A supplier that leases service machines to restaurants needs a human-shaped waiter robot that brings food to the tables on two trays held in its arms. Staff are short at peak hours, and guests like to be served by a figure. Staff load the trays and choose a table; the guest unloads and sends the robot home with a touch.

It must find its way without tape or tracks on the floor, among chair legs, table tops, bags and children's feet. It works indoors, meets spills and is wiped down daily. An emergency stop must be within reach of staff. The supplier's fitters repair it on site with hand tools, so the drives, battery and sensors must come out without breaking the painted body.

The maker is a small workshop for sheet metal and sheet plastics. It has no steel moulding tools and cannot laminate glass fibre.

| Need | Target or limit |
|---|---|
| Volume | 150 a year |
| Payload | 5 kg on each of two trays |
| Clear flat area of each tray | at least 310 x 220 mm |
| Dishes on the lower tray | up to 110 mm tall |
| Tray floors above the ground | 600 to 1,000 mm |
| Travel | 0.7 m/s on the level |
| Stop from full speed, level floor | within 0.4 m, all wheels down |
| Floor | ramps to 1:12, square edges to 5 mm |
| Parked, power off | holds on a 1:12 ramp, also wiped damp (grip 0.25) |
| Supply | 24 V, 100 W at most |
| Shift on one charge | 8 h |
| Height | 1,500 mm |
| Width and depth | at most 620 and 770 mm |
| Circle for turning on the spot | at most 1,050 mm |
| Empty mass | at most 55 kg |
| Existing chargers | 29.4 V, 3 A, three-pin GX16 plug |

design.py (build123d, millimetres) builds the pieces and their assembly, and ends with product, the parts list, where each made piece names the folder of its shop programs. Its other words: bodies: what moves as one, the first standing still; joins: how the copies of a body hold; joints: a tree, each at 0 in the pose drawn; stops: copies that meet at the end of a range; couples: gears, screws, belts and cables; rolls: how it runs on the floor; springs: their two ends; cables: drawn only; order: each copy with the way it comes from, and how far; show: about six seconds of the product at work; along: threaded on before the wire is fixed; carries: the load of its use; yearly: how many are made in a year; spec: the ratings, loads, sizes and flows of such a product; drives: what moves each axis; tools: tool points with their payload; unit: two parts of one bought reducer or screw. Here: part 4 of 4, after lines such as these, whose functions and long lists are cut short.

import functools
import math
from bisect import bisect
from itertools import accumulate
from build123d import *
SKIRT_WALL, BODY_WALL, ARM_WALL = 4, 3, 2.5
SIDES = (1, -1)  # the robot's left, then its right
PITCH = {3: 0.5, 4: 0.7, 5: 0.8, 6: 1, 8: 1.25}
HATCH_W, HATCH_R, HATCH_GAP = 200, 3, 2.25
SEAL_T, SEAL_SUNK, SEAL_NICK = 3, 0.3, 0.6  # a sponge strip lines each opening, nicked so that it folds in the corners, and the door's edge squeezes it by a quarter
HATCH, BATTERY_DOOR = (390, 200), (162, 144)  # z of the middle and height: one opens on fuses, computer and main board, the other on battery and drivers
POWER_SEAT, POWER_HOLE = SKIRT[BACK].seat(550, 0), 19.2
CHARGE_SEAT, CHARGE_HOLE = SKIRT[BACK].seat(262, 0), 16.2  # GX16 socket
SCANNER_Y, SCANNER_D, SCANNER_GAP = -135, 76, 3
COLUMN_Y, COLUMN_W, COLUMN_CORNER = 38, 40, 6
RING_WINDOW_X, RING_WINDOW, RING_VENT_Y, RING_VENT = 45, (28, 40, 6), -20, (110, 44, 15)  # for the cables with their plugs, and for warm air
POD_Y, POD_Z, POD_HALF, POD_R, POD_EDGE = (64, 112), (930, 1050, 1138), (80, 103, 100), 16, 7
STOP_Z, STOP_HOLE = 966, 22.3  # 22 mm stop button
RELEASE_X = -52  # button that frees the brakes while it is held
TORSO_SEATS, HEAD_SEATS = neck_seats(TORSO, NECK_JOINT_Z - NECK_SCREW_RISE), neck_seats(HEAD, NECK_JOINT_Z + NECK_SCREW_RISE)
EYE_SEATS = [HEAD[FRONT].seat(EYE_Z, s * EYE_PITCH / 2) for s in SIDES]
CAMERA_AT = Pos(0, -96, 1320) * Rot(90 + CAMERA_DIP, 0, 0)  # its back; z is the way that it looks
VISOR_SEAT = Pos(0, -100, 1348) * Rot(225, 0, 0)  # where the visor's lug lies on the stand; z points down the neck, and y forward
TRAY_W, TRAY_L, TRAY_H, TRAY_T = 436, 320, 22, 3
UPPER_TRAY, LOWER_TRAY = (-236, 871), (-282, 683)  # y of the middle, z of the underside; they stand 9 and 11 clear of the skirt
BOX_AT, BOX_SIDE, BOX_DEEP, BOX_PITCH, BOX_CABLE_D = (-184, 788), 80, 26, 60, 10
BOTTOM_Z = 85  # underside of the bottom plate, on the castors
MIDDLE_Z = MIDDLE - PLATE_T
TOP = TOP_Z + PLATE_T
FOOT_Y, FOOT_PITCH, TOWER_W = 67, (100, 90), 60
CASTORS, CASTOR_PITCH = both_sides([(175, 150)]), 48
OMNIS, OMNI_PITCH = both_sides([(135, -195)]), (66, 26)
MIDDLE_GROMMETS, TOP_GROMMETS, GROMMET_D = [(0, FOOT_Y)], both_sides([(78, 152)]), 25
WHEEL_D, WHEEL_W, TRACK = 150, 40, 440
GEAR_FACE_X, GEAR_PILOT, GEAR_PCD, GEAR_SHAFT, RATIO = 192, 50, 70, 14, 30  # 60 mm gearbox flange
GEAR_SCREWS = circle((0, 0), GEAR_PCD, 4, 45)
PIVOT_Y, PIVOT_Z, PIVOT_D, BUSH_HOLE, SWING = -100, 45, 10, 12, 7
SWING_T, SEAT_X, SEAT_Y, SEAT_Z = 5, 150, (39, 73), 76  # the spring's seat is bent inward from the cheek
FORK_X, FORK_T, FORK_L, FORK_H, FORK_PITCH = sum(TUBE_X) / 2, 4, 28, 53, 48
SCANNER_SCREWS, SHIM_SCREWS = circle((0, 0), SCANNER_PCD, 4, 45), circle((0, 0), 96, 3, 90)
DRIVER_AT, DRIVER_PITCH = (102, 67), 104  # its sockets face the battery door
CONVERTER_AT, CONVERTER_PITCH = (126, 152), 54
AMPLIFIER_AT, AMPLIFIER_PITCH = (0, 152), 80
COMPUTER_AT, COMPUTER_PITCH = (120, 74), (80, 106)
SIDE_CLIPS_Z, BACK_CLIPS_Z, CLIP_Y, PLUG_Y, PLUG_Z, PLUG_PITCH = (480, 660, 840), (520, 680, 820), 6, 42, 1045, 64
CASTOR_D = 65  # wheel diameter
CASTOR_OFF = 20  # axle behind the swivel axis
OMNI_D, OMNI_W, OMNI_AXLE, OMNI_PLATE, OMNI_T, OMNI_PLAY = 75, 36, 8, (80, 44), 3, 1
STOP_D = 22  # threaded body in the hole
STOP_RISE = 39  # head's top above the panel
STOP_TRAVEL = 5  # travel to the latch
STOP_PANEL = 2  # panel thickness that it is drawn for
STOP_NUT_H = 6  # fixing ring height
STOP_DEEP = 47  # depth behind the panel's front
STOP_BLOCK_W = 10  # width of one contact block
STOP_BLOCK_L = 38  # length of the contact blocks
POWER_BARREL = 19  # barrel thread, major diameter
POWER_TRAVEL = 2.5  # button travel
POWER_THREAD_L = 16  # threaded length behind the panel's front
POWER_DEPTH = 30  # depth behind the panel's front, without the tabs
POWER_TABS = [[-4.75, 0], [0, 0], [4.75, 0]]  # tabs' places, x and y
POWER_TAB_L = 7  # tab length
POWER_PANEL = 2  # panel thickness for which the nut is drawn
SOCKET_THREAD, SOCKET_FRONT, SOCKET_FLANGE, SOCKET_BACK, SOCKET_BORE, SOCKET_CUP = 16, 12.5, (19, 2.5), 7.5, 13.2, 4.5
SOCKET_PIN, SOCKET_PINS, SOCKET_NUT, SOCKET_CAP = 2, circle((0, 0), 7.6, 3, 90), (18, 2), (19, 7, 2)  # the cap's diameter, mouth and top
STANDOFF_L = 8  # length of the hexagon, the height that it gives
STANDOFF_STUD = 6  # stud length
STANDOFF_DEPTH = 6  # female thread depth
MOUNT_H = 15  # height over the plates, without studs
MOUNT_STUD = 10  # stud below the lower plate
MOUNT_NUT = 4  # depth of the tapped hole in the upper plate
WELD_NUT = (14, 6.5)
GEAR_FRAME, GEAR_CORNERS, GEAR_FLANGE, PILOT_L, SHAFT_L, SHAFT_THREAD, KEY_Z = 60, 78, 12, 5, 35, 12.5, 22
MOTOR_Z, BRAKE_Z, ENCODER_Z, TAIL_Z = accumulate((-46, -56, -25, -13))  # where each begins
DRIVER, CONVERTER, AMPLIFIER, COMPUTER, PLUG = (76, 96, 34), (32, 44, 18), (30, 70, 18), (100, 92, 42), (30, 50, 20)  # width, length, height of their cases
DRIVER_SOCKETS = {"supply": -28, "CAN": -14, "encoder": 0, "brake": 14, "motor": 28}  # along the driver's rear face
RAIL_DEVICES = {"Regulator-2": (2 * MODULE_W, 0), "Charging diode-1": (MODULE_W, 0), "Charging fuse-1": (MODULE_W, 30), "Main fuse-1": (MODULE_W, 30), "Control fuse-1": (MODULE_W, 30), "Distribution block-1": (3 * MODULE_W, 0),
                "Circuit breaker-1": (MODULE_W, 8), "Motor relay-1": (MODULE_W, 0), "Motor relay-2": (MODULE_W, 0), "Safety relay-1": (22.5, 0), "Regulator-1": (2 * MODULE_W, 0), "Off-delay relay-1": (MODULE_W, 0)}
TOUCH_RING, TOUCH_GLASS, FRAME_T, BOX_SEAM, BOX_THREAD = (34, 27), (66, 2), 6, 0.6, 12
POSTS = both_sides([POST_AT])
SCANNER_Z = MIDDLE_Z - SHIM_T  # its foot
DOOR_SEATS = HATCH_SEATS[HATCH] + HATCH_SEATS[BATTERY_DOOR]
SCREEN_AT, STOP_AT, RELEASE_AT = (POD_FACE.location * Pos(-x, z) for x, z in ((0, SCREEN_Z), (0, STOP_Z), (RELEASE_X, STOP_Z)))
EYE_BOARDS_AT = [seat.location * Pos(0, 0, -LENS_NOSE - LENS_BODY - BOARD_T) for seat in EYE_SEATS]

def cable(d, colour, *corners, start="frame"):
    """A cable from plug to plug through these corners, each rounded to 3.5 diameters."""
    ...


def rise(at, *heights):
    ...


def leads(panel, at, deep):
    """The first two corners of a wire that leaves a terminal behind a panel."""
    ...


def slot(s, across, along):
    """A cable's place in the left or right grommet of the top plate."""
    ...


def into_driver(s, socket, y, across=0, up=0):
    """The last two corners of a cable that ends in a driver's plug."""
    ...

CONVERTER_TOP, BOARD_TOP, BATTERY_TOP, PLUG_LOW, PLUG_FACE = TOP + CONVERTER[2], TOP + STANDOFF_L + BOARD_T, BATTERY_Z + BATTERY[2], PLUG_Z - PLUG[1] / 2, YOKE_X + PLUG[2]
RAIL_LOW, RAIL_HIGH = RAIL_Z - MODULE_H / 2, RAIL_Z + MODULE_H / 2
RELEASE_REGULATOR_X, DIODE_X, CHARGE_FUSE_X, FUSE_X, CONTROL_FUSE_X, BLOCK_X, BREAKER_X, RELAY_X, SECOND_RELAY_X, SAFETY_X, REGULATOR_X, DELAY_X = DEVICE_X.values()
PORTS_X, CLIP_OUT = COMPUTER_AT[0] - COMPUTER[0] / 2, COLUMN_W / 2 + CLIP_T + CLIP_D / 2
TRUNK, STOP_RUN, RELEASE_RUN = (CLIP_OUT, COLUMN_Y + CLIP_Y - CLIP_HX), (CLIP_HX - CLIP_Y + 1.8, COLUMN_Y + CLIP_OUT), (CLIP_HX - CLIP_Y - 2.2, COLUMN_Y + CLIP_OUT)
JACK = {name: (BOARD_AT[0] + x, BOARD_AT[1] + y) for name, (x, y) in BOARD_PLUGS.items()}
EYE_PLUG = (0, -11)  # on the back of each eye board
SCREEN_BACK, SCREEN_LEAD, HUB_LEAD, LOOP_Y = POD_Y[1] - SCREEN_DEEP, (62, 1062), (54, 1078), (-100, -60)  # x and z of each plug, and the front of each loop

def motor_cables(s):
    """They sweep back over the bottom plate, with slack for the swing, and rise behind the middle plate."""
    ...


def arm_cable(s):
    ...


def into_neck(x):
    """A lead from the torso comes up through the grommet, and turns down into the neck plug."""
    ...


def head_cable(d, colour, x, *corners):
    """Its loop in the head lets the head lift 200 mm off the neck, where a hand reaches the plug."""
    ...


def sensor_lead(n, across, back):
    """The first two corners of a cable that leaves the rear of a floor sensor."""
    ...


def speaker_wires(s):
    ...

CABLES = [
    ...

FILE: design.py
    cable(4, "black", *rise(CONVERTER_AT, CONVERTER_TOP, 282), (CONVERTER_AT[0], COMPUTER_AT[1] + COMPUTER[1] / 2, 282)),  # 12 V to the computer
    cable(4, "black", *rise((CONVERTER_AT[0] - 12, CONVERTER_AT[1]), CONVERTER_TOP, 278), (94, 134, 278), (-120, 130, 278), *rise(JACK["supply"], 278, BOARD_TOP)),  # 12 V to the main board
    cable(3, "black", *rise((12 - CONVERTER_AT[0], CONVERTER_AT[1]), CONVERTER_TOP, 278), *rise(slot(-1, 2, -7), 278, 216), (-3, 134, 216), *rise((-3, FOOT_Y), 216, 140), *rise((-3, SCANNER_Y), 140, SCANNER_Z)),  # 5 V to the scanner
    cable(4, "blue", *rise((3, SCANNER_Y), SCANNER_Z, 140), *rise((3, FOOT_Y), 140, 222), (3, 142, 222), *rise(slot(-1, -5, -5), 222, 288), (-20, 92, 288), (PORTS_X, 92, 288)),  # scanner data
    cable(3, "violet", *rise(JACK["CAN"], BOARD_TOP, 292), (*slot(-1, 8, 0), 292), *into_driver(-1, "CAN", TOP_GROMMETS[0][1], -2)),  # CAN to the right driver
    cable(3, "violet", *into_driver(-1, "CAN", 143, 2, -3)[::-1], *[(s * (DRIVER_AT[0] + DRIVER_SOCKETS["CAN"] + 2), 143, 206) for s in SIDES[::-1]], *into_driver(1, "CAN", 143, 2, -3)),  # CAN on to the left driver
    cable(3, "blue", *rise(JACK["serial"], BOARD_TOP, 278), (-40, 76, 278), (PORTS_X, 76, 278)),  # main board to computer
    cable(3, "grey", *rise(JACK["relay"], BOARD_TOP, 300), (40, 74, 308), *rise((SAFETY_X, 84), 326, RAIL_LOW)),  # main board to safety relay: restart loop, and its state
    cable(3.5, "violet", *rise(JACK["floor"], BOARD_TOP, 296), (JACK["floor"][0], -110, 296), *sensor_lead(0, -6, 40)[::-1]),  # main board to the right floor sensor
    *[cable(3.5, "violet", *sensor_lead(n, 6, 30), *sensor_lead(n + 1, -6, 30)[::-1]) for n in (0, 1)],  # and on to the other two
    cable(3, "black", (PORTS_X, 108, 284), (10, 108, 284), *rise((10, AMPLIFIER_AT[1]), 284, TOP + AMPLIFIER[2])),  # computer to amplifier
    *[wire for s in SIDES for wire in speaker_wires(s)],
    *[one for s in SIDES for one in motor_cables(s)],
    cable(7.5, "black", (PORTS_X, TRUNK[1] + 4, 282), *rise(TRUNK, 282, 858), *rise((52, 32), 890, 940),
          *rise((SCREEN_LEAD[0], LOOP_Y[0]), 985, SCREEN_LEAD[1]), (SCREEN_LEAD[0], SCREEN_BACK, SCREEN_LEAD[1])),  # touchscreen: its video, USB and supply leads are drawn as one
    cable(7.5, "grey", *rise(JACK["trunk"], BOARD_TOP, 290), *rise((-TRUNK[0], TRUNK[1]), 335, 858), *rise((-RING_WINDOW_X, COLUMN_Y), 888, 945), *rise((-35, PLUG_Y), 985, PLUG_LOW)),  # trunk
    cable(4.4, "yellow", *rise((SAFETY_X, 70), RAIL_HIGH, 474), *rise(STOP_RUN, 494, 838), (38, 66, 862), *rise((38, 52), 885, PLUG_LOW)),  # safety relay to stop plug, four cores
    cable(3.4, "orange", *rise(RELEASE_RUN, RAIL_HIGH, 850), (28, 65, 872), *rise((36, 44), 890, PLUG_LOW)),  # block to stop plug: brake release
    *[cable(3, "yellow", (PLUG_FACE, 50, z), (x, 50, z), (x, 73, z - 28), *rise((s * STOP_BLOCK_W / 2, POD_Y[1] + 8 - STOP_DEEP), z - 28, STOP_Z + STOP_BLOCK_L / 2 - 5))
      for s, x, z in ((1, 60, 1026), (-1, 65, 1032))],  # each contact of the stop button
    *[cable(2, "orange", (PLUG_FACE, 50, z), (x, 50, z), (x, 62, low), (RELEASE_X - tab[0], 62, low), *leads(RELEASE_AT, tab, POWER_DEPTH + POWER_TAB_L)[::-1])
      for tab, x, z, low in ((POWER_TABS[2], 74, 1044, 990), (POWER_TABS[0], 70, 1039, 984))],  # to the release switch, and back
    *[arm_cable(s) for s in SIDES],
    cable(3, "black", (-PLUG_FACE, 32, 1062), (-60, 32, 1062), (-60, -4, 1070), *into_neck(-5)),  # waist plug to neck plug, for the eyes
    cable(3.5, "blue", *[(HUB_LEAD[0], y, HUB_LEAD[1]) for y in (SCREEN_BACK, LOOP_Y[1])], (2.5, LOOP_Y[1], 1118), *into_neck(5)),  # touchscreen's hub to neck plug, for the depth camera
    *[head_cable(3, "black", 9 * s, *[(board * Pos(*EYE_PLUG, v)).position for v in (-35, 0)]) for s, board in zip(SIDES, EYE_BOARDS_AT)],
    head_cable(3.5, "blue", 0, *[(CAMERA_AT * Pos(0, 0, z)).position for z in (-45, 0)]),  # depth camera
]


# ---------------------------------------------------------------- Product
def made(material, finish, *names, **more):
    return {name: {"folder": name.lower().replace(" ", "_"), "material": material, "finish": finish, **more} for name in names}


def standard(size, *names):
    return {name: {"bought": size, **({"finish": "stainless steel"} if name in OUTSIDE_SCREWS else {})} for name in names}


def unit(title, material, finish, grams, *threads, **more):
    return {"bought": title, "material": material, "finish": finish, "grams": grams, **({"threads": list(threads)} if threads else {}), **more}


def thread(d, z0, z1, at=(0, 0), male=False, pitch=None):
    return {"male": male, "d": d, "pitch": pitch or PITCH[d], "from": [*at, z0], "to": [*at, z1]}


def copies(name, *numbers):
    return [f"{name}-{n}" for n in numbers or (1,)]


def span(name, first, last):
    return copies(name, *range(first, last + 1))


def nth(n, *names):
    return [f"{name}-{n}" for name in names]


def put(names, way, travel):
    return {"put": names, "from": [round(v, 4) for v in way], "travel": travel}


def reach_in(name, inward, up):
    """A piece that goes up through a shell's open foot, and then to its place on the inside."""
    return {"put": copies(name), "path": [[round(v, 2) for v in inward], [0, 0, -up]]}


def group(name, first, *steps):
    return {"group": name, "steps": [{"put": first}, *steps]}


# The screws of castors, forks, posts, pillars, gearboxes, wheels, column and shoulders go in with threadlocker; those of the trays are bedded in silicone
OUTSIDE_SCREWS = ("Tray screw", "Tray nut", "Bracket screw", "Box screw", "Hatch screw", "Screen screw")
ABOVE, BELOW, AHEAD, BEHIND, DOWN_THE_NECK = (0, 0, 1), (0, 0, -1), (0, -1, 0), (0, 1, 0), Plane(VISOR_SEAT).z_dir
LEFT_RIGHT = [(1, 1, "left"), (2, -1, "right")]  # copy number, side, name
CASTOR = "swivel castor, top plate 60 x 60, 65 x 22 polyurethane, 50 kg"
OMNI = "omni wheel 75 x 36 on ball bearings, two rows of polyurethane rollers, in a fixed fork with top plate 80 x 44, 40 kg"
MOTOR = "brushless servo motor 24 V 60 W 3000 rpm with 30:1 planetary gearbox for 500 N across its shaft, spring-applied brake 0.08 N m (0.065 to 0.1) and 1000-line encoder"
WHEEL = "drive wheel 150 x 40, rubber on an aluminium rim"
MOUNT = "rubber buffer mount 15 x 15 M4, stud 10 mm and tapped hole"
SERVO = "brushless servo driver 24 V (18 to 36) 10 A with CAN, inrush limiter, quick-stop input, separately fed brake output, brake-release input and keyed plugs"
SPEAKER, SCREEN = "full-range loudspeaker 66 x 66 x 33, 8 ohm, 5 W", "panel touchscreen 7 inch with USB hub, 12 V 4 W"
STOP, POWER, RELEASE = "emergency stop button 22 mm, 40 mm head, twist release, 2 NC", "panel push button 19 mm, latching, flush, 5 A", "panel push button 19 mm, momentary, flush, 5 A"
SOCKET, TOUCH = "aviation connector, 16 mm long-thread panel socket, 3 pins, 125 V, 7 A", "lit touch button in a surface box, 12 V 0.3 W"
MOTOR_FIXED, MOTOR_TURNING = ("Gearbox case", "Motor stator", "Brake body", "Encoder cover"), ("Motor rotor", "Brake disc", "Encoder disc")
CASTOR_PARTS, SPEAKER_PARTS = ("Castor plate", "Castor fork", "Castor wheel"), ("Speaker frame", "Speaker magnet", "Speaker cone", "Speaker terminals")
OMNI_PARTS, BOX_PARTS = ("Omni fork", "Omni wheel"), ("Button box", "Button frame", "Touch glass", "Touch pad")


def drive_unit(n, s, side):
    """It goes in from below, and comes out that way with the skirt on: one pin and one screw hold it."""
    out, inward = (s, 0, 0), (-s, 0, 0)
    return [group(f"{side} motor", nth(n, *MOTOR_FIXED, *MOTOR_TURNING, "Gearbox output"), put(nth(n, "Key"), ABOVE, 40)),
            group(f"{side} drive", copies(f"{side.capitalize()} swing arm"), put(nth(n, "Pivot tube"), inward, 60),
                  put(copies("Pivot bush", 2 * n - 1), out, 10), put(copies("Pivot bush", 2 * n), inward, 10),
                  put([f"@{side} motor"], inward, 110), put(span("Housing screw", 4 * n - 3, 4 * n), out, 50),
                  put(nth(n, "Wheel hub"), out, 35), put(nth(n, "Hub washer"), out, 10), put(nth(n, "Hub screw"), out, 20),
                  put(nth(n, "Wheel rim", "Tyre"), out, 50), put(span("Wheel screw", 4 * n - 3, 4 * n), out, 20)),
            put(nth(n, "Spring"), BELOW, 170), put([f"@{side} drive"], BELOW, 160),
            {"put": nth(n, "Pivot pin"), "path": [[-96 * s, 0, 0], [0, 0, -60]]}, put(nth(n, "Pin clip"), BELOW, 60),
            group(f"{side} droop stop", nth(n, "Post washer"), put(nth(n, "Droop washer"), ABOVE, 10)), put([f"@{side} droop stop"], BELOW, 60), put(nth(n, "Post screw"), BELOW, 70)]


def arm_unit(n, s, side):
    side, out = side.capitalize(), (s, 0, 0)
    return [group(f"{side} shell", copies(f"{side} arm inner"), put(nth(n, "Arm back rib", "Arm front rib"), out, 15)),
            group(f"{side} arm", copies(f"{side} support"), put(span("Hand post", 2 * n - 1, 2 * n), out, 30), put(span("Post collar", 2 * n - 1, 2 * n), out, 35),
                  put([f"@{side} shell"], (-s, 0, 0), 160), put(copies(f"{side} arm outer"), out, 60))]


def bracket_unit(n, s, side):
    return [group(f"{side} bracket", copies(f"{side.capitalize()} bracket"), put(nth(n, *BOX_PARTS), (s, 0, 0), 10), put(span("Box screw", 2 * n - 1, 2 * n), (-s, 0, 0), 15)),
            put([f"@{side} bracket"], (s, 0, 0), 100), put(span("Bracket screw", 2 * n - 1, 2 * n), (s, 0, 0), 20)]


ORDER = [
    {"put": copies("Bottom plate")}, put(span("Pillar", 1, 8), ABOVE, 20), put(span("Pillar screw", 1, 8), BELOW, 25),
    *[put(nth(n, *parts), BELOW, 20) for parts in (CASTOR_PARTS, OMNI_PARTS) for n in (1, 2)], put(span("Castor screw", 9, 16), BELOW, 95),
    *[{"put": copies("Castor screw", *(4 * n + k for n in range(2) for k in pair)), "path": [[0, 0, -14], [6 * s, 0, 0], [0, 0, -80]]} for s, pair in zip(SIDES, ((1, 2), (3, 4)))],
    put(span("Pivot fork", 1, 2), BELOW, 90), put(span("Fork screw", 1, 4), BELOW, 95),
    put([*span("Skirt tab", 1, 6), *span("Nose tab", 1, 2)], ABOVE, 80), put(span("Skirt screw", 1, 8), BELOW, 100),
    put(copies("Battery cradle"), ABOVE, 80), put(span("Battery pad", 1, 2), ABOVE, 80), put(copies("Battery"), ABOVE, 80),
    group("strap", copies("Battery strap"), put(copies("Battery pad", 3), BELOW, 85)), put(["@strap"], ABOVE, 85), put(span("Strap screw", 1, 2), ABOVE, 95),
    group("scanner", copies("Scanner plate"), put(copies("Laser scanner"), ABOVE, 10), put(span("Scanner screw", 1, 4), BELOW, 15)),
    group("middle deck", copies("Middle plate"), put(copies("Grommet"), ABOVE, 10),
          put(span("Shim", 1, 3), BELOW, 10), put(["@scanner"], BELOW, 50), put(span("Shim screw", 1, 3), BELOW, 15),
          put(span("Servo driver", 1, 2), ABOVE, 45), put(span("Module screw", 1, 4), ABOVE, 45), put(span("Driver plug", 1, 10), BEHIND, 25),
          put(span("Pillar", 9, 12), ABOVE, 45), put(span("Pillar screw", 17, 20), BELOW, 25),
          put(span("Spring post", 1, 2), BELOW, 20), put(span("Post screw", 3, 4), ABOVE, 90), put(span("Bump washer", 1, 2), BELOW, 60)),
    put(["@middle deck"], ABOVE, 130), put(span("Pillar screw", 9, 16), ABOVE, 95),
    *[step for side in LEFT_RIGHT for step in drive_unit(*side)],
    group("column", copies("Column"), put(copies("Column foot"), BELOW, 10)),
    group("top deck", copies("Top plate"), put(span("Grommet", 2, 3), ABOVE, 10)),
    put(["@top deck"], ABOVE, 20), put(["@column"], ABOVE, 10), put(span("Foot bolt", 1, 4), ABOVE, 30),
    put(nth(1, "Amplifier", "Converter 12 V", "Converter 5 V"), ABOVE, 20), put(span("Module screw", 5, 10), ABOVE, 25),
    *[put(nth(n, "Mount stud", "Mount rubber", "Mount plate"), ABOVE, 30) for n in range(1, 5)], put(copies("Computer"), ABOVE, 10), put(span("Computer screw", 1, 4), ABOVE, 50),
    put(span("Standoff", 1, 4), ABOVE, 30), put(copies("Main board"), ABOVE, 20), put(span("Board screw", 1, 4), ABOVE, 20),
    put(copies("Rail"), BEHIND, 10), put(span("Rail screw", 1, 2), BEHIND, 15), *[put([name], BEHIND, 75) for name in RAIL_DEVICES],
    *[put(span(name, first, first + 2), way, 20) for first, way in ((1, (1, 0, 0)), (4, (-1, 0, 0)), (7, BEHIND)) for name in ("Cable clip", "Clip screw")],
    group("slot roof", copies("Slot roof"), *[put(nth(n, *SPEAKER_PARTS), BELOW, 40) for n in (1, 2)], put(span("Speaker screw", 1, 8), BELOW, 15), put(span("Speaker nut", 1, 8), ABOVE, 40),
          put(span("Floor sensor", 1, 3), ABOVE, 25), put(span("Sensor screw", 1, 6), BELOW, 20), put(span("Sensor nut", 1, 6), ABOVE, 15)),
    group("skirt", copies("Skirt back"), put(span("Hatch tab", 1, 8), AHEAD, 250), put([*span("Base rib", 1, 2), *span("Skirt rib", 1, 2)], AHEAD, 20),
          put(copies("Slot wall"), AHEAD, 20), put(copies("Waist ring"), AHEAD, 90), put(copies("Base front"), AHEAD, 20), put(["@slot roof"], AHEAD, 20), put(copies("Skirt front"), AHEAD, 240),
          # The seams are filled and the skirt is painted here, with the loudspeakers and floor sensors masked
          put(nth(1, "Hatch seal", "Battery door seal"), BEHIND, 20),
          put(nth(1, "Power switch body", "Power switch button"), POWER_SEAT.z_dir, 45), reach_in("Power switch nut", -45 * POWER_SEAT.z_dir, 540),
          reach_in("Charging socket", -25 * CHARGE_SEAT.z_dir, 250), put(copies("Charging socket nut"), CHARGE_SEAT.z_dir, 15)),
    put(["@skirt"], ABOVE, 1070),
    group("yoke", copies("Yoke"), put(span("Yoke nut", 1, 2), AHEAD, 10), put(copies("Shoulder bar"), (1, 0, 0), 110), put(copies("Column cap"), ABOVE, 10),
          put(copies("Neck grommet"), ABOVE, 15), put(copies("Neck flange"), ABOVE, 10), put(span("Flange screw", 1, 3), ABOVE, 75), put(copies("Neck plug"), ABOVE, 60), put(span("Neck plug screw", 1, 2), ABOVE, 70),
          put(copies("Waist plug"), (-1, 0, 0), 60), put(span("Plug screw", 1, 2), (-1, 0, 0), 60), put(copies("Stop plug"), (1, 0, 0), 60), put(span("Plug screw", 3, 4), (1, 0, 0), 60)),
    *[step for side in LEFT_RIGHT for step in arm_unit(*side)],
    group("upper body", copies("Screen housing"), put(span("Screen strip", 1, 2), AHEAD, 55), put(copies("Torso back"), BEHIND, 150), put(span("Torso rib", 1, 2), AHEAD, 20), put(copies("Torso front"), AHEAD, 20),
          put(["@yoke"], BELOW, 335), *[put(copies("Neck screw", n + 1), seat.z_dir, 12) for n, seat in enumerate(TORSO_SEATS)],
          *[put([f"@{side.capitalize()} arm"], (s, 0, 0), 140) for n, s, side in LEFT_RIGHT], put(span("Shoulder dowel", 1, 2), BEHIND, 100), put(span("Cross bolt", 1, 4), BEHIND, 100),
          # Seams and shoulders are filled, and torso and arms are painted as one, here
          put(nth(1, "Stop button body", "Stop button head"), BEHIND, 20), reach_in("Stop button nut", (0, -65, 0), 100), reach_in("Stop button contacts", (0, -45, 0), 100),
          put(nth(1, "Release switch body", "Release switch button"), BEHIND, 45), reach_in("Release switch nut", (0, -65, 0), 100)),
    put(["@upper body"], ABOVE, 290), put(span("Yoke bolt", 1, 2), BEHIND, 120),
    put(nth(1, "Touchscreen case", "Touchscreen glass"), BEHIND, 30), put(span("Screen screw", 1, 4), BEHIND, 15),
    group("visor lug", copies("Visor lug"), put(span("Visor insert", 1, 2), DOWN_THE_NECK, 12)),
    group("visor", copies("Visor"), put(["@visor lug"], BEHIND, 70), *[put(names, -seat.z_dir, 60) for n, seat in enumerate(EYE_SEATS, 1) for names in (nth(n, "Eye lens"), nth(n, "Eye board"), span("Eye screw", 2 * n - 1, 2 * n))]),
    group("head", copies("Head front"), put(copies("Visor ledge"), BEHIND, 125), put(span("Head rib", 1, 2), BEHIND, 20), put(copies("Head back"), BEHIND, 20),
          # The seam is filled and the head is painted here
          put(copies("Depth camera"), AHEAD, 45), put(span("Camera screw", 1, 2), Plane(CAMERA_AT).z_dir, 45), put(copies("Light barrier"), Plane(CAMERA_AT).z_dir, 35),
          put(["@visor"], AHEAD, 70), put(span("Visor screw", 1, 2), DOWN_THE_NECK, 210)),
    put(["@head"], ABOVE, 25), *[put(copies("Neck screw", n + 4), seat.z_dir, 12) for n, seat in enumerate(HEAD_SEATS)],
    *[step for side in LEFT_RIGHT for step in bracket_unit(*side)],
    put(copies("Lower tray"), AHEAD, 340), put(span("Tray screw", 1, 4), ABOVE, 35), put(span("Tray nut", 1, 4), BELOW, 10),
    put(copies("Upper tray"), ABOVE, 20), put(span("Tray screw", 5, 8), ABOVE, 35),
    *[{"put": span("Tray nut", 2 * n + 3, 2 * n + 4), "path": [[0, 0, -7], [-60 * s, 0, 0], [0, -350, 0]]} for n, s, side in LEFT_RIGHT],
    put(nth(1, "Hatch", "Battery door"), BEHIND, 20), *[put(copies("Hatch screw", n), seat.z_dir, 12) for n, seat in enumerate(DOOR_SEATS, 1)],
    put(copies("Charging cap"), CHARGE_SEAT.z_dir, 15),
    {"put": copies("Scarf collar"), "in_place": "tied"}, {"put": copies("Scarf drape"), "in_place": "tied"},  # one strip, wound twice round the neck and knotted
]

product = {
    "name": "Waitress-style food delivery robot, trackless, two trays",
    "yearly": 150,
    "pieces": {
        **made("ABS", "white paint", "Skirt back", "Base front", "Slot roof", "Slot wall", "Hatch", "Battery door", "Torso front", "Torso back", "Screen housing", "Head front", "Head back",
               "Left arm outer", "Left arm inner", "Right arm outer", "Right arm inner"),
        **made("ABS", "#c0141e paint", "Skirt front"),
        **made("ABS", "white plastic", "Waist ring", "Upper tray", "Lower tray", "Base rib", "Skirt rib", "Torso rib", "Head rib", "Arm back rib", "Arm front rib"),
        **made("PA12", "black plastic", "Visor ledge", "Visor lug"),
        **made("acrylic", "black plastic", "Visor"),
        **made("acrylic", "white plastic", "Eye lens"),
        **made("fabric", "#d8453f fabric", "Scarf collar", "Scarf drape"),
        **made("stainless steel 304", "stainless steel", "Left bracket", "Right bracket", "Hand post", "Hatch tab", "Screen strip", "Left support", "Right support"),
        **made("mild steel S235", "dark grey paint", "Bottom plate", "Middle plate", "Top plate", "Left swing arm", "Right swing arm", "Pivot tube", "Column", "Column foot", "Yoke", "Column cap"),
        **made("structural steel S355", "dark grey paint", "Shoulder bar"),
        **made("mild steel S235", "zinc steel", "Pivot fork", "Battery cradle", "Battery strap", "Scanner plate", "Skirt tab", "Nose tab"),
        **made("free-cutting steel 11SMnPb30", "zinc steel", "Pillar", "Spring post"),
        **made("steel C45", "blackened steel", "Pivot pin", "Wheel hub"),
        **made("aluminium 6061-T6", "aluminium", "Neck flange"),
        **made("spring steel", "spring steel", "Spring"),
        **made("rubber", "black rubber", "Droop washer", "Bump washer"),
        **made("foam", "black foam", "Battery pad", "Light barrier"), **made("foam", "white foam", "Post collar"),
        **made("FR4", "green", "Main board"), **made("FR4", "white", "Eye board"),
        **standard("ISO7380 M8x16", "Pillar screw"), **standard("ISO7380 M6x12", "Bracket screw", "Fork screw", "Post screw"), **standard("ISO7380 M6x10", "Castor screw"),
        **standard("ISO7380 M5x12", "Skirt screw"), **standard("ISO7380 M4x12", "Tray screw", "Box screw", "Visor screw"), **standard("ISO7380 M4x10", "Hatch screw", "Strap screw"), **standard("ISO7380 M4x8", "Shim screw", "Clip screw", "Neck plug screw"),
        **standard("ISO7380 M4x6", "Module screw", "Rail screw", "Plug screw"), **standard("ISO7380 M4x5", "Computer screw"),
        **standard("ISO7380 M3x14", "Sensor screw"), **standard("ISO7380 M3x12", "Screen screw", "Speaker screw"), **standard("ISO7380 M3x8", "Scanner screw", "Eye screw"), **standard("ISO7380 M3x6", "Board screw"),
        **standard("ISO4762 M8x55", "Yoke bolt"), **standard("ISO4762 M8x25", "Foot bolt", "Cross bolt"), **standard("ISO4762 M5x16", "Housing screw", "Flange screw"), **standard("ISO4762 M5x12", "Wheel screw", "Hub screw"),
        **standard("ISO10642 M3x8", "Neck screw"), **standard("TAPPING 2.9x9.5", "Camera screw"), **standard("ISO10511 M4", "Tray nut"),
        **standard("ISO10511 M3", "Speaker nut", "Sensor nut"), **standard("ISO7089 M4", "Shim"), **standard("DIN6799 8", "Pin clip"),
        **standard("ISO2338 8x28", "Shoulder dowel"), **standard("INSERT M4x8", "Visor insert"),
        "Yoke nut": unit("hexagon weld nut DIN 929 M8, unplated", "mild steel S235", "dark grey paint", 6, thread(8, -0.9, WELD_NUT[1])),
        "Post washer": unit("large or penny washer M6, 20 x 1.5, zinc steel", "mild steel", "zinc steel", 3.3),
        "Hub washer": unit("shaft end washer M5, 20 x 2, zinc steel", "mild steel", "zinc steel", 4.6),
        "Castor plate": unit(CASTOR, "zinc steel", "zinc steel", 86),
        "Castor fork": unit(CASTOR, "zinc steel", "zinc steel", 112),
        "Castor wheel": unit(CASTOR, "TPU", "grey", 62),
        "Omni fork": unit(OMNI, "zinc steel", "zinc steel", 180),
        "Omni wheel": unit(OMNI, "TPU", "grey", 170),
        "Gearbox case": unit(MOTOR, "steel", "blackened steel", 640, *[thread(5, 0, -GEAR_FLANGE, at) for at in GEAR_SCREWS]),
        "Gearbox output": unit(MOTOR, "steel", "bright steel", 440, thread(5, SHAFT_L, SHAFT_L - SHAFT_THREAD)),
        "Motor stator": unit(MOTOR, "aluminium", "black paint", 560),
        "Motor rotor": unit(MOTOR, "steel", "bright steel", 240),
        "Brake body": unit(MOTOR, "steel", "zinc steel", 177),
        "Brake disc": unit(MOTOR, "aluminium", "black", 13),
        "Encoder cover": unit(MOTOR, "PA6", "black plastic", 25),
        "Encoder disc": unit(MOTOR, "stainless steel", "stainless steel", 5),
        "Wheel rim": unit(WHEEL, "aluminium", "aluminium", 340),
        "Tyre": unit(WHEEL, "rubber", "black rubber", 250),
        "Key": unit("parallel key DIN6885 A 5 x 5 x 20, steel C45", "steel C45", "bright steel", 3.7),
        "Pivot bush": unit("flanged plain bush 10 x 12 x 7, flange 18, plastic", "filled pa6 with solid lubricant", "dark grey plastic", 0.56),
        "Mount stud": unit(MOUNT, "zinc steel", "zinc steel", 2.9, thread(4, 0, -MOUNT_STUD, male=True)),
        "Mount rubber": unit(MOUNT, "rubber, 55 shore a", "black", 2.4),
        "Mount plate": unit(MOUNT, "zinc steel", "zinc steel", 2.3, thread(4, MOUNT_H, MOUNT_H - MOUNT_NUT)),
        "Grommet": unit("open nylon snap bushing for a 25 mm hole, 4 mm panel", "pa6", "black plastic", 1.5, flexible=True),
        "Neck grommet": unit("open nylon snap bushing for a 16 mm hole, 6 mm panel", "pa6", "black plastic", 0.9, flexible=True),
        "Cable clip": unit("nylon P-clip 8 mm, 10 wide, M4, black", "pa6", "black plastic", 0.75, flexible=True),
        "Standoff": unit("male-female hexagon standoff M3 x 8 + 6, 5.5 across flats, brass", "brass", "brass", 1.8, thread(3, -0.75, -STANDOFF_STUD, male=True), thread(3, STANDOFF_L, STANDOFF_L - STANDOFF_DEPTH)),
        "Battery": unit("lithium-ion battery pack 24 V 15 Ah with protection, balancing, thermistor and keyed socket", "PVC", "blue plastic", 2500),
        "Laser scanner": unit("360 degree laser scanner, 25 m, 5 V 2 W", "PC", "black plastic", 190, *[thread(3, 0, 7, at) for at in SCANNER_SCREWS]),
        "Depth camera": unit("infrared time-of-flight depth camera, 4 m, 75 x 58 degrees, USB 5 V 2 W", "aluminium", "black paint", 22),
        "Floor sensor": unit("infrared range sensor, 8 x 8 zones, 60 x 60 degrees, 3 m, CAN, 12 V 0.5 W, with two keyed sockets", "ABS", "light grey plastic", 12),
        **{name: unit(f"self-adhesive closed-cell EPDM sponge strip {SKIRT_WALL} x {SEAL_T}, {2 * (HATCH_W + high)} long, joined at the bottom", "foam", "black foam", 2)
           for name, (_, high) in (("Hatch seal", HATCH), ("Battery door seal", BATTERY_DOOR))},
        "Servo driver": unit(SERVO, "aluminium", "black paint", 280),
        "Driver plug": unit(SERVO, "PA6", "green plastic", 4),
        "Converter 12 V": unit("DC-DC converter 24 V to 12 V 5 A", "aluminium", "aluminium", 60),
        "Converter 5 V": unit("DC-DC converter 24 V to 5 V 3 A", "aluminium", "aluminium", 50),
        "Amplifier": unit("USB audio amplifier 5 V 2 x 3 W", "aluminium", "black paint", 60),
        "Computer": unit("fanless industrial computer 12 V 12 W with wireless network", "aluminium", "aluminium", 620),
        "Rail": unit("mounting rail 35 x 7.5, EN 60715, 300 long", "zinc steel", "zinc steel", 100),
        **{name: unit(f"rail fuse holder with 10 x 38 fuse {amps} A", "PA6", "light grey plastic", 65) for name, amps in (("Main fuse", 15), ("Charging fuse", 5), ("Control fuse", 5))},
        "Charging diode": unit("rail diode module, Schottky 60 V 10 A", "PA6", "light grey plastic", 50),
        "Motor relay": unit("rail contactor 24 V DC 20 A with mirror contact, coil 24 V 1 W", "PA6", "light grey plastic", 110),
        "Safety relay": unit("two-channel safety relay 24 V 2 W with instant and delayed contacts, monitored restart by a floating contact, and signal contact", "PA6", "yellow plastic", 180),
        "Regulator": unit("rail DC-DC regulator 24 V 1.25 A, input 9 to 36 V", "PA6", "grey plastic", 120),
        "Off-delay relay": unit("rail off-delay relay without auxiliary supply, 2 s, contact 8 A, coil 24 V (17 to 36) 0.5 W", "PA6", "light grey plastic", 65),
        "Circuit breaker": unit("rail circuit breaker 24 V DC 10 A", "PA6", "light grey plastic", 110),
        "Distribution block": unit("rail distribution terminal block, 10 poles, 40 A", "PA6", "grey plastic", 170),
        **{name: unit("keyed 6-pole plug and socket with branch terminals, 30 V 3 A", "PA6", finish, 35) for name, finish in (("Waist plug", "black plastic"), ("Stop plug", "yellow plastic"))},
        "Neck plug": unit("keyed 8-pole plug and socket, shielded for USB 2.0, 30 V 1 A", "PA6", "black plastic", 20),
        "Speaker frame": unit(SPEAKER, "zinc steel", "zinc steel", 88),
        "Speaker magnet": unit(SPEAKER, "hard ferrite", "black ferrite", 47),
        "Speaker cone": unit(SPEAKER, "paper", "black paper", 2.2, flexible=True),
        "Speaker terminals": unit(SPEAKER, "tinned brass on fibre board", "tin", 0.5),
        **{f"{name} switch {part}": entry for name, title in (("Power", POWER), ("Release", RELEASE)) for part, entry in (
            ("body", unit(title, "stainless steel 304", "stainless steel", 21.6, thread(POWER_BARREL, 0, -POWER_THREAD_L, male=True, pitch=1))),
            ("button", unit(title, "stainless steel 304", "stainless steel", 3.6)),
            ("nut", unit(title, "nickel brass", "nickel", 4.2, thread(POWER_BARREL, -POWER_PANEL, -POWER_PANEL - 3, pitch=1))))},
        "Charging socket": unit(SOCKET, "zinc alloy, nickel plated", "nickel", 12, thread(SOCKET_THREAD, 0, SOCKET_FRONT, male=True, pitch=1)),
        "Charging socket nut": unit(SOCKET, "brass, nickel plated", "nickel", 1.4, thread(SOCKET_THREAD, SKIRT_WALL, SKIRT_WALL + SOCKET_NUT[1], pitch=1)),
        "Charging cap": unit("screw-on dust cap M16 x 1", "zinc alloy, nickel plated", "nickel", 6, thread(SOCKET_THREAD, SOCKET_CAP[1], SOCKET_FRONT, pitch=1)),
        "Stop button body": unit(STOP, "pa6", "black plastic", 14, thread(STOP_D, -13, -0.5, male=True, pitch=1.5)),
        "Stop button head": unit(STOP, "pa6", "red plastic", 14),
        "Stop button nut": unit(STOP, "pa6", "grey plastic", 4, thread(STOP_D, -STOP_PANEL - STOP_NUT_H, -STOP_PANEL, pitch=1.5)),
        "Stop button contacts": unit(STOP, "pa6", "grey plastic", 28),
        "Touchscreen case": unit(SCREEN, "ABS", "dark grey plastic", 420),
        "Touchscreen glass": unit(SCREEN, "glass", "black", 35),
        "Button box": unit(TOUCH, "ABS", "light grey plastic", 55, *[thread(4, 0, BOX_THREAD, (s * BOX_PITCH / 2, 0)) for s in SIDES]),
        "Button frame": unit(TOUCH, "aluminium", "aluminium", 28),
        "Touch glass": unit(TOUCH, "acrylic", "black plastic", 10),
        "Touch pad": unit(TOUCH, "acrylic", "#4f8fe0 plastic", 0.4),
    },
    "bodies": {
        "frame": copies("Bottom plate"),
        **{f"{side} swing arm": [*copies(f"{side.capitalize()} swing arm"), *nth(n, *MOTOR_FIXED, "Pivot tube"), *span("Pivot bush", 2 * n - 1, 2 * n), *span("Housing screw", 4 * n - 3, 4 * n)] for n, s, side in LEFT_RIGHT},
        **{f"{side} wheel": [*nth(n, "Wheel hub", "Gearbox output", "Key", "Hub washer", "Hub screw", "Wheel rim", "Tyre"), *span("Wheel screw", 4 * n - 3, 4 * n)] for n, s, side in LEFT_RIGHT},
        **{f"{side} rotor": nth(n, *MOTOR_TURNING) for n, s, side in LEFT_RIGHT},
        **{f"castor {part} {n}": nth(n, f"Castor {part}") for n in (1, 2) for part in ("fork", "wheel")},
        **{f"omni wheel {n}": nth(n, "Omni wheel") for n in (1, 2)},
        "stop button": copies("Stop button head"),
        "power button": copies("Power switch button"),
        "release button": copies("Release switch button"),
    },
    "joins": [
        *[[f"{a}-1", f"{b}-1", "glue"] for a, b in (("Skirt front", "Skirt back"), ("Base front", "Skirt back"), ("Slot roof", "Skirt front"), ("Slot wall", "Slot roof"), ("Slot wall", "Base front"), ("Slot wall", "Skirt back"),
                                                    ("Waist ring", "Skirt back"), ("Waist ring", "Skirt front"), ("Torso front", "Torso back"), ("Screen housing", "Torso back"), ("Head front", "Head back"),
                                                    ("Visor ledge", "Head front"), ("Visor lug", "Visor"), ("Light barrier", "Depth camera"), ("Hatch seal", "Skirt back"), ("Battery door seal", "Skirt back"),
                                                    ("Touchscreen glass", "Touchscreen case"))],
        *[[f"{side} arm inner-1", other, "glue"] for side in ("Left", "Right") for other in (f"{side} arm outer-1", "Torso front-1", "Torso back-1")],
        *[[post, f"{side.capitalize()} support-1", "weld"] for n, s, side in LEFT_RIGHT for post in span("Hand post", 2 * n - 1, 2 * n)],
        *[[f"{rib} rib-{n}", f"{half}-1", "glue"] for n, s, side in LEFT_RIGHT for rib, halves in (
            ("Base", ("Base front", "Skirt back")), ("Skirt", ("Skirt front", "Skirt back")), ("Torso", ("Torso front", "Torso back")), ("Head", ("Head front", "Head back")),
            *[(rib, (f"{side.capitalize()} arm inner", f"{side.capitalize()} arm outer")) for rib in ("Arm back", "Arm front")]) for half in halves],
        *[[piece, other, "glue"] for pieces, other in ((span("Skirt tab", 1, 2) + span("Nose tab", 1, 2), "Base front-1"), (span("Skirt tab", 3, 6) + span("Hatch tab", 1, 8), "Skirt back-1"),
                                                       (span("Screen strip", 1, 2), "Screen housing-1"), (span("Eye lens", 1, 2), "Visor-1"), (span("Battery pad", 1, 2), "Battery cradle-1"), (["Battery pad-3"], "Battery strap-1")) for piece in pieces],
        *[[*nth(n, *pair), "glue"] for n in (1, 2) for pair in (("Bump washer", "Spring post"), ("Droop washer", "Post washer"))], *[[*nth(n, "Post collar", "Hand post"), "glue"] for n in range(1, 5)],

        *[[f"{a}-1", f"{b}-1", "weld"] for a, b in (("Column foot", "Column"), ("Column cap", "Yoke"), ("Shoulder bar", "Yoke"))],  # fillet welds, as on the hand posts and the pivot tubes
        *[[f"Pivot tube-{n}", f"{side.capitalize()} swing arm-1", "weld"] for n, s, side in LEFT_RIGHT],
        *[[nut, "Yoke-1", "weld"] for nut in span("Yoke nut", 1, 2)],  # projection welds
        *[[piece, "Rail-1", "snap"] for piece in RAIL_DEVICES],
        ["Grommet-1", "Middle plate-1", "snap"], *[[grommet, "Top plate-1", "snap"] for grommet in span("Grommet", 2, 3)], ["Neck grommet-1", "Column cap-1", "snap"],
        *[[bush, f"Pivot tube-{n}", "press"] for n in (1, 2) for bush in span("Pivot bush", 2 * n - 1, 2 * n)],
        *[[f"Shoulder dowel-{n}", other, "press"] for n, s, side in LEFT_RIGHT for other in ("Shoulder bar-1", f"{side.capitalize()} support-1")],
        *[[insert, "Visor lug-1", "press"] for insert in span("Visor insert", 1, 2)],
        ["Scarf collar-1", "Torso front-1", "rests"], ["Scarf collar-1", "Torso back-1", "rests"], ["Scarf drape-1", "Scarf collar-1", "sew"],  # the two turns are one knotted strip
    ],
    "joints": [
        *[joint for n, s, side in LEFT_RIGHT for joint in (
            {"name": f"{side} suspension", "type": "hinge", "on": "frame", "moves": f"{side} swing arm", "at": [s * FORK_X, PIVOT_Y, PIVOT_Z], "axis": [1, 0, 0], "range": [-SWING, SWING]},
            {"name": f"{side} wheel", "type": "hinge", "on": f"{side} swing arm", "moves": f"{side} wheel", "at": [s * TRACK / 2, 0, WHEEL_D / 2], "axis": [1, 0, 0]},
            {"name": f"{side} rotor", "type": "hinge", "on": f"{side} swing arm", "moves": f"{side} rotor", "at": [s * (GEAR_FACE_X + MOTOR_Z), 0, WHEEL_D / 2], "axis": [1, 0, 0]})],
        *[joint for n, (x, y) in enumerate(CASTORS, 1) for joint in (
            {"name": f"castor swivel {n}", "type": "hinge", "on": "frame", "moves": f"castor fork {n}", "at": [x, y, BOTTOM_Z], "axis": [0, 0, 1]},
            {"name": f"castor wheel {n}", "type": "hinge", "on": f"castor fork {n}", "moves": f"castor wheel {n}", "at": [x, y + CASTOR_OFF, CASTOR_D / 2], "axis": [1, 0, 0]})],
        *[{"name": f"omni wheel {n}", "type": "hinge", "on": "frame", "moves": f"omni wheel {n}", "at": [x, y, OMNI_D / 2], "axis": [1, 0, 0]} for n, (x, y) in enumerate(OMNIS, 1)],
        {"name": "stop button", "type": "slide", "on": "frame", "moves": "stop button", "at": [0, POD_Y[1] + STOP_RISE, STOP_Z], "axis": [0, -1, 0], "range": [0, STOP_TRAVEL]},
        {"name": "power button", "type": "slide", "on": "frame", "moves": "power button", "at": list(POWER_SEAT.origin), "axis": list(-POWER_SEAT.z_dir), "range": [0, POWER_TRAVEL]},
        {"name": "release button", "type": "slide", "on": "frame", "moves": "release button", "at": [RELEASE_X, POD_Y[1], STOP_Z], "axis": [0, -1, 0], "range": [0, POWER_TRAVEL]},
    ],
    "stops": [{"joint": f"{side} suspension", "at": at, "between": [f"{side.capitalize()} swing arm-1", f"{stop}-{n}"]} for n, s, side in LEFT_RIGHT for at, stop in ((SWING, "Bump washer"), (-SWING, "Droop washer"))],
    "springs": [{"copy": f"Spring-{n}", "from": ["frame", [*POSTS[n - 1], MIDDLE_Z]], "to": [f"{side} swing arm", [*POSTS[n - 1], SEAT_Z]]} for n, s, side in LEFT_RIGHT],
    "couples": [{"follows": f"{side} rotor", "drive": f"{side} wheel", "ratio": RATIO, "between": nth(n, "Motor rotor", "Gearbox output"), "unit": True} for n, s, side in LEFT_RIGHT],
    # 0.19 N m rated and 0.29 peak at the motor, 85% through the gearbox; the drivers limit the speed to 0.7 m/s, and a level start to 0.5 m/s2
    "drives": [{"joint": f"{side} wheel", "by": nth(n, "Motor stator", "Motor rotor"), "rated": 4.8, "peak": 7.3, "speed": 535, "brake": True} for n, s, side in LEFT_RIGHT],
    "rolls": {"along": [0, -1, 0], "wheels": [*[[f"{side} wheel", f"Tyre-{n}"] for n, s, side in LEFT_RIGHT], *[[f"{kind} wheel {n}", f"{kind.capitalize()} wheel-{n}"] for kind in ("castor", "omni") for n in (1, 2)]]},
    "tools": [{"on": name, "at": [0, y, z + TRAY_T], "payload_kg": 5} for name, (y, z) in (("Upper tray-1", UPPER_TRAY), ("Lower tray-1", LOWER_TRAY))],
    "carries": [{"on": [name], "newtons": 50} for name in nth(1, "Upper tray", "Lower tray")],
    "cables": CABLES,
    "order": ORDER,
    "show": [
        {"light": True, "seconds": 0.5},
        {"move": {"roll": 250}, "seconds": 1},
        *[{"move": {"roll": roll, f"{side} suspension": angle}, "seconds": 0.25, "steady": True} for roll, side, angle in ((375, "left", SWING / 2), (500, "left", 0), (625, "right", SWING / 2), (750, "right", 0))],
        {"move": {"roll": 1000}, "seconds": 1},
        {"light": True, "seconds": 1},
        {"move": {"roll": 1500}, "seconds": 1.8},
    ],
    "spec": {"size": [None, None, 1500], "grams": 45000, "volts": 24, "watts": 100, "run_hours": 8},
}
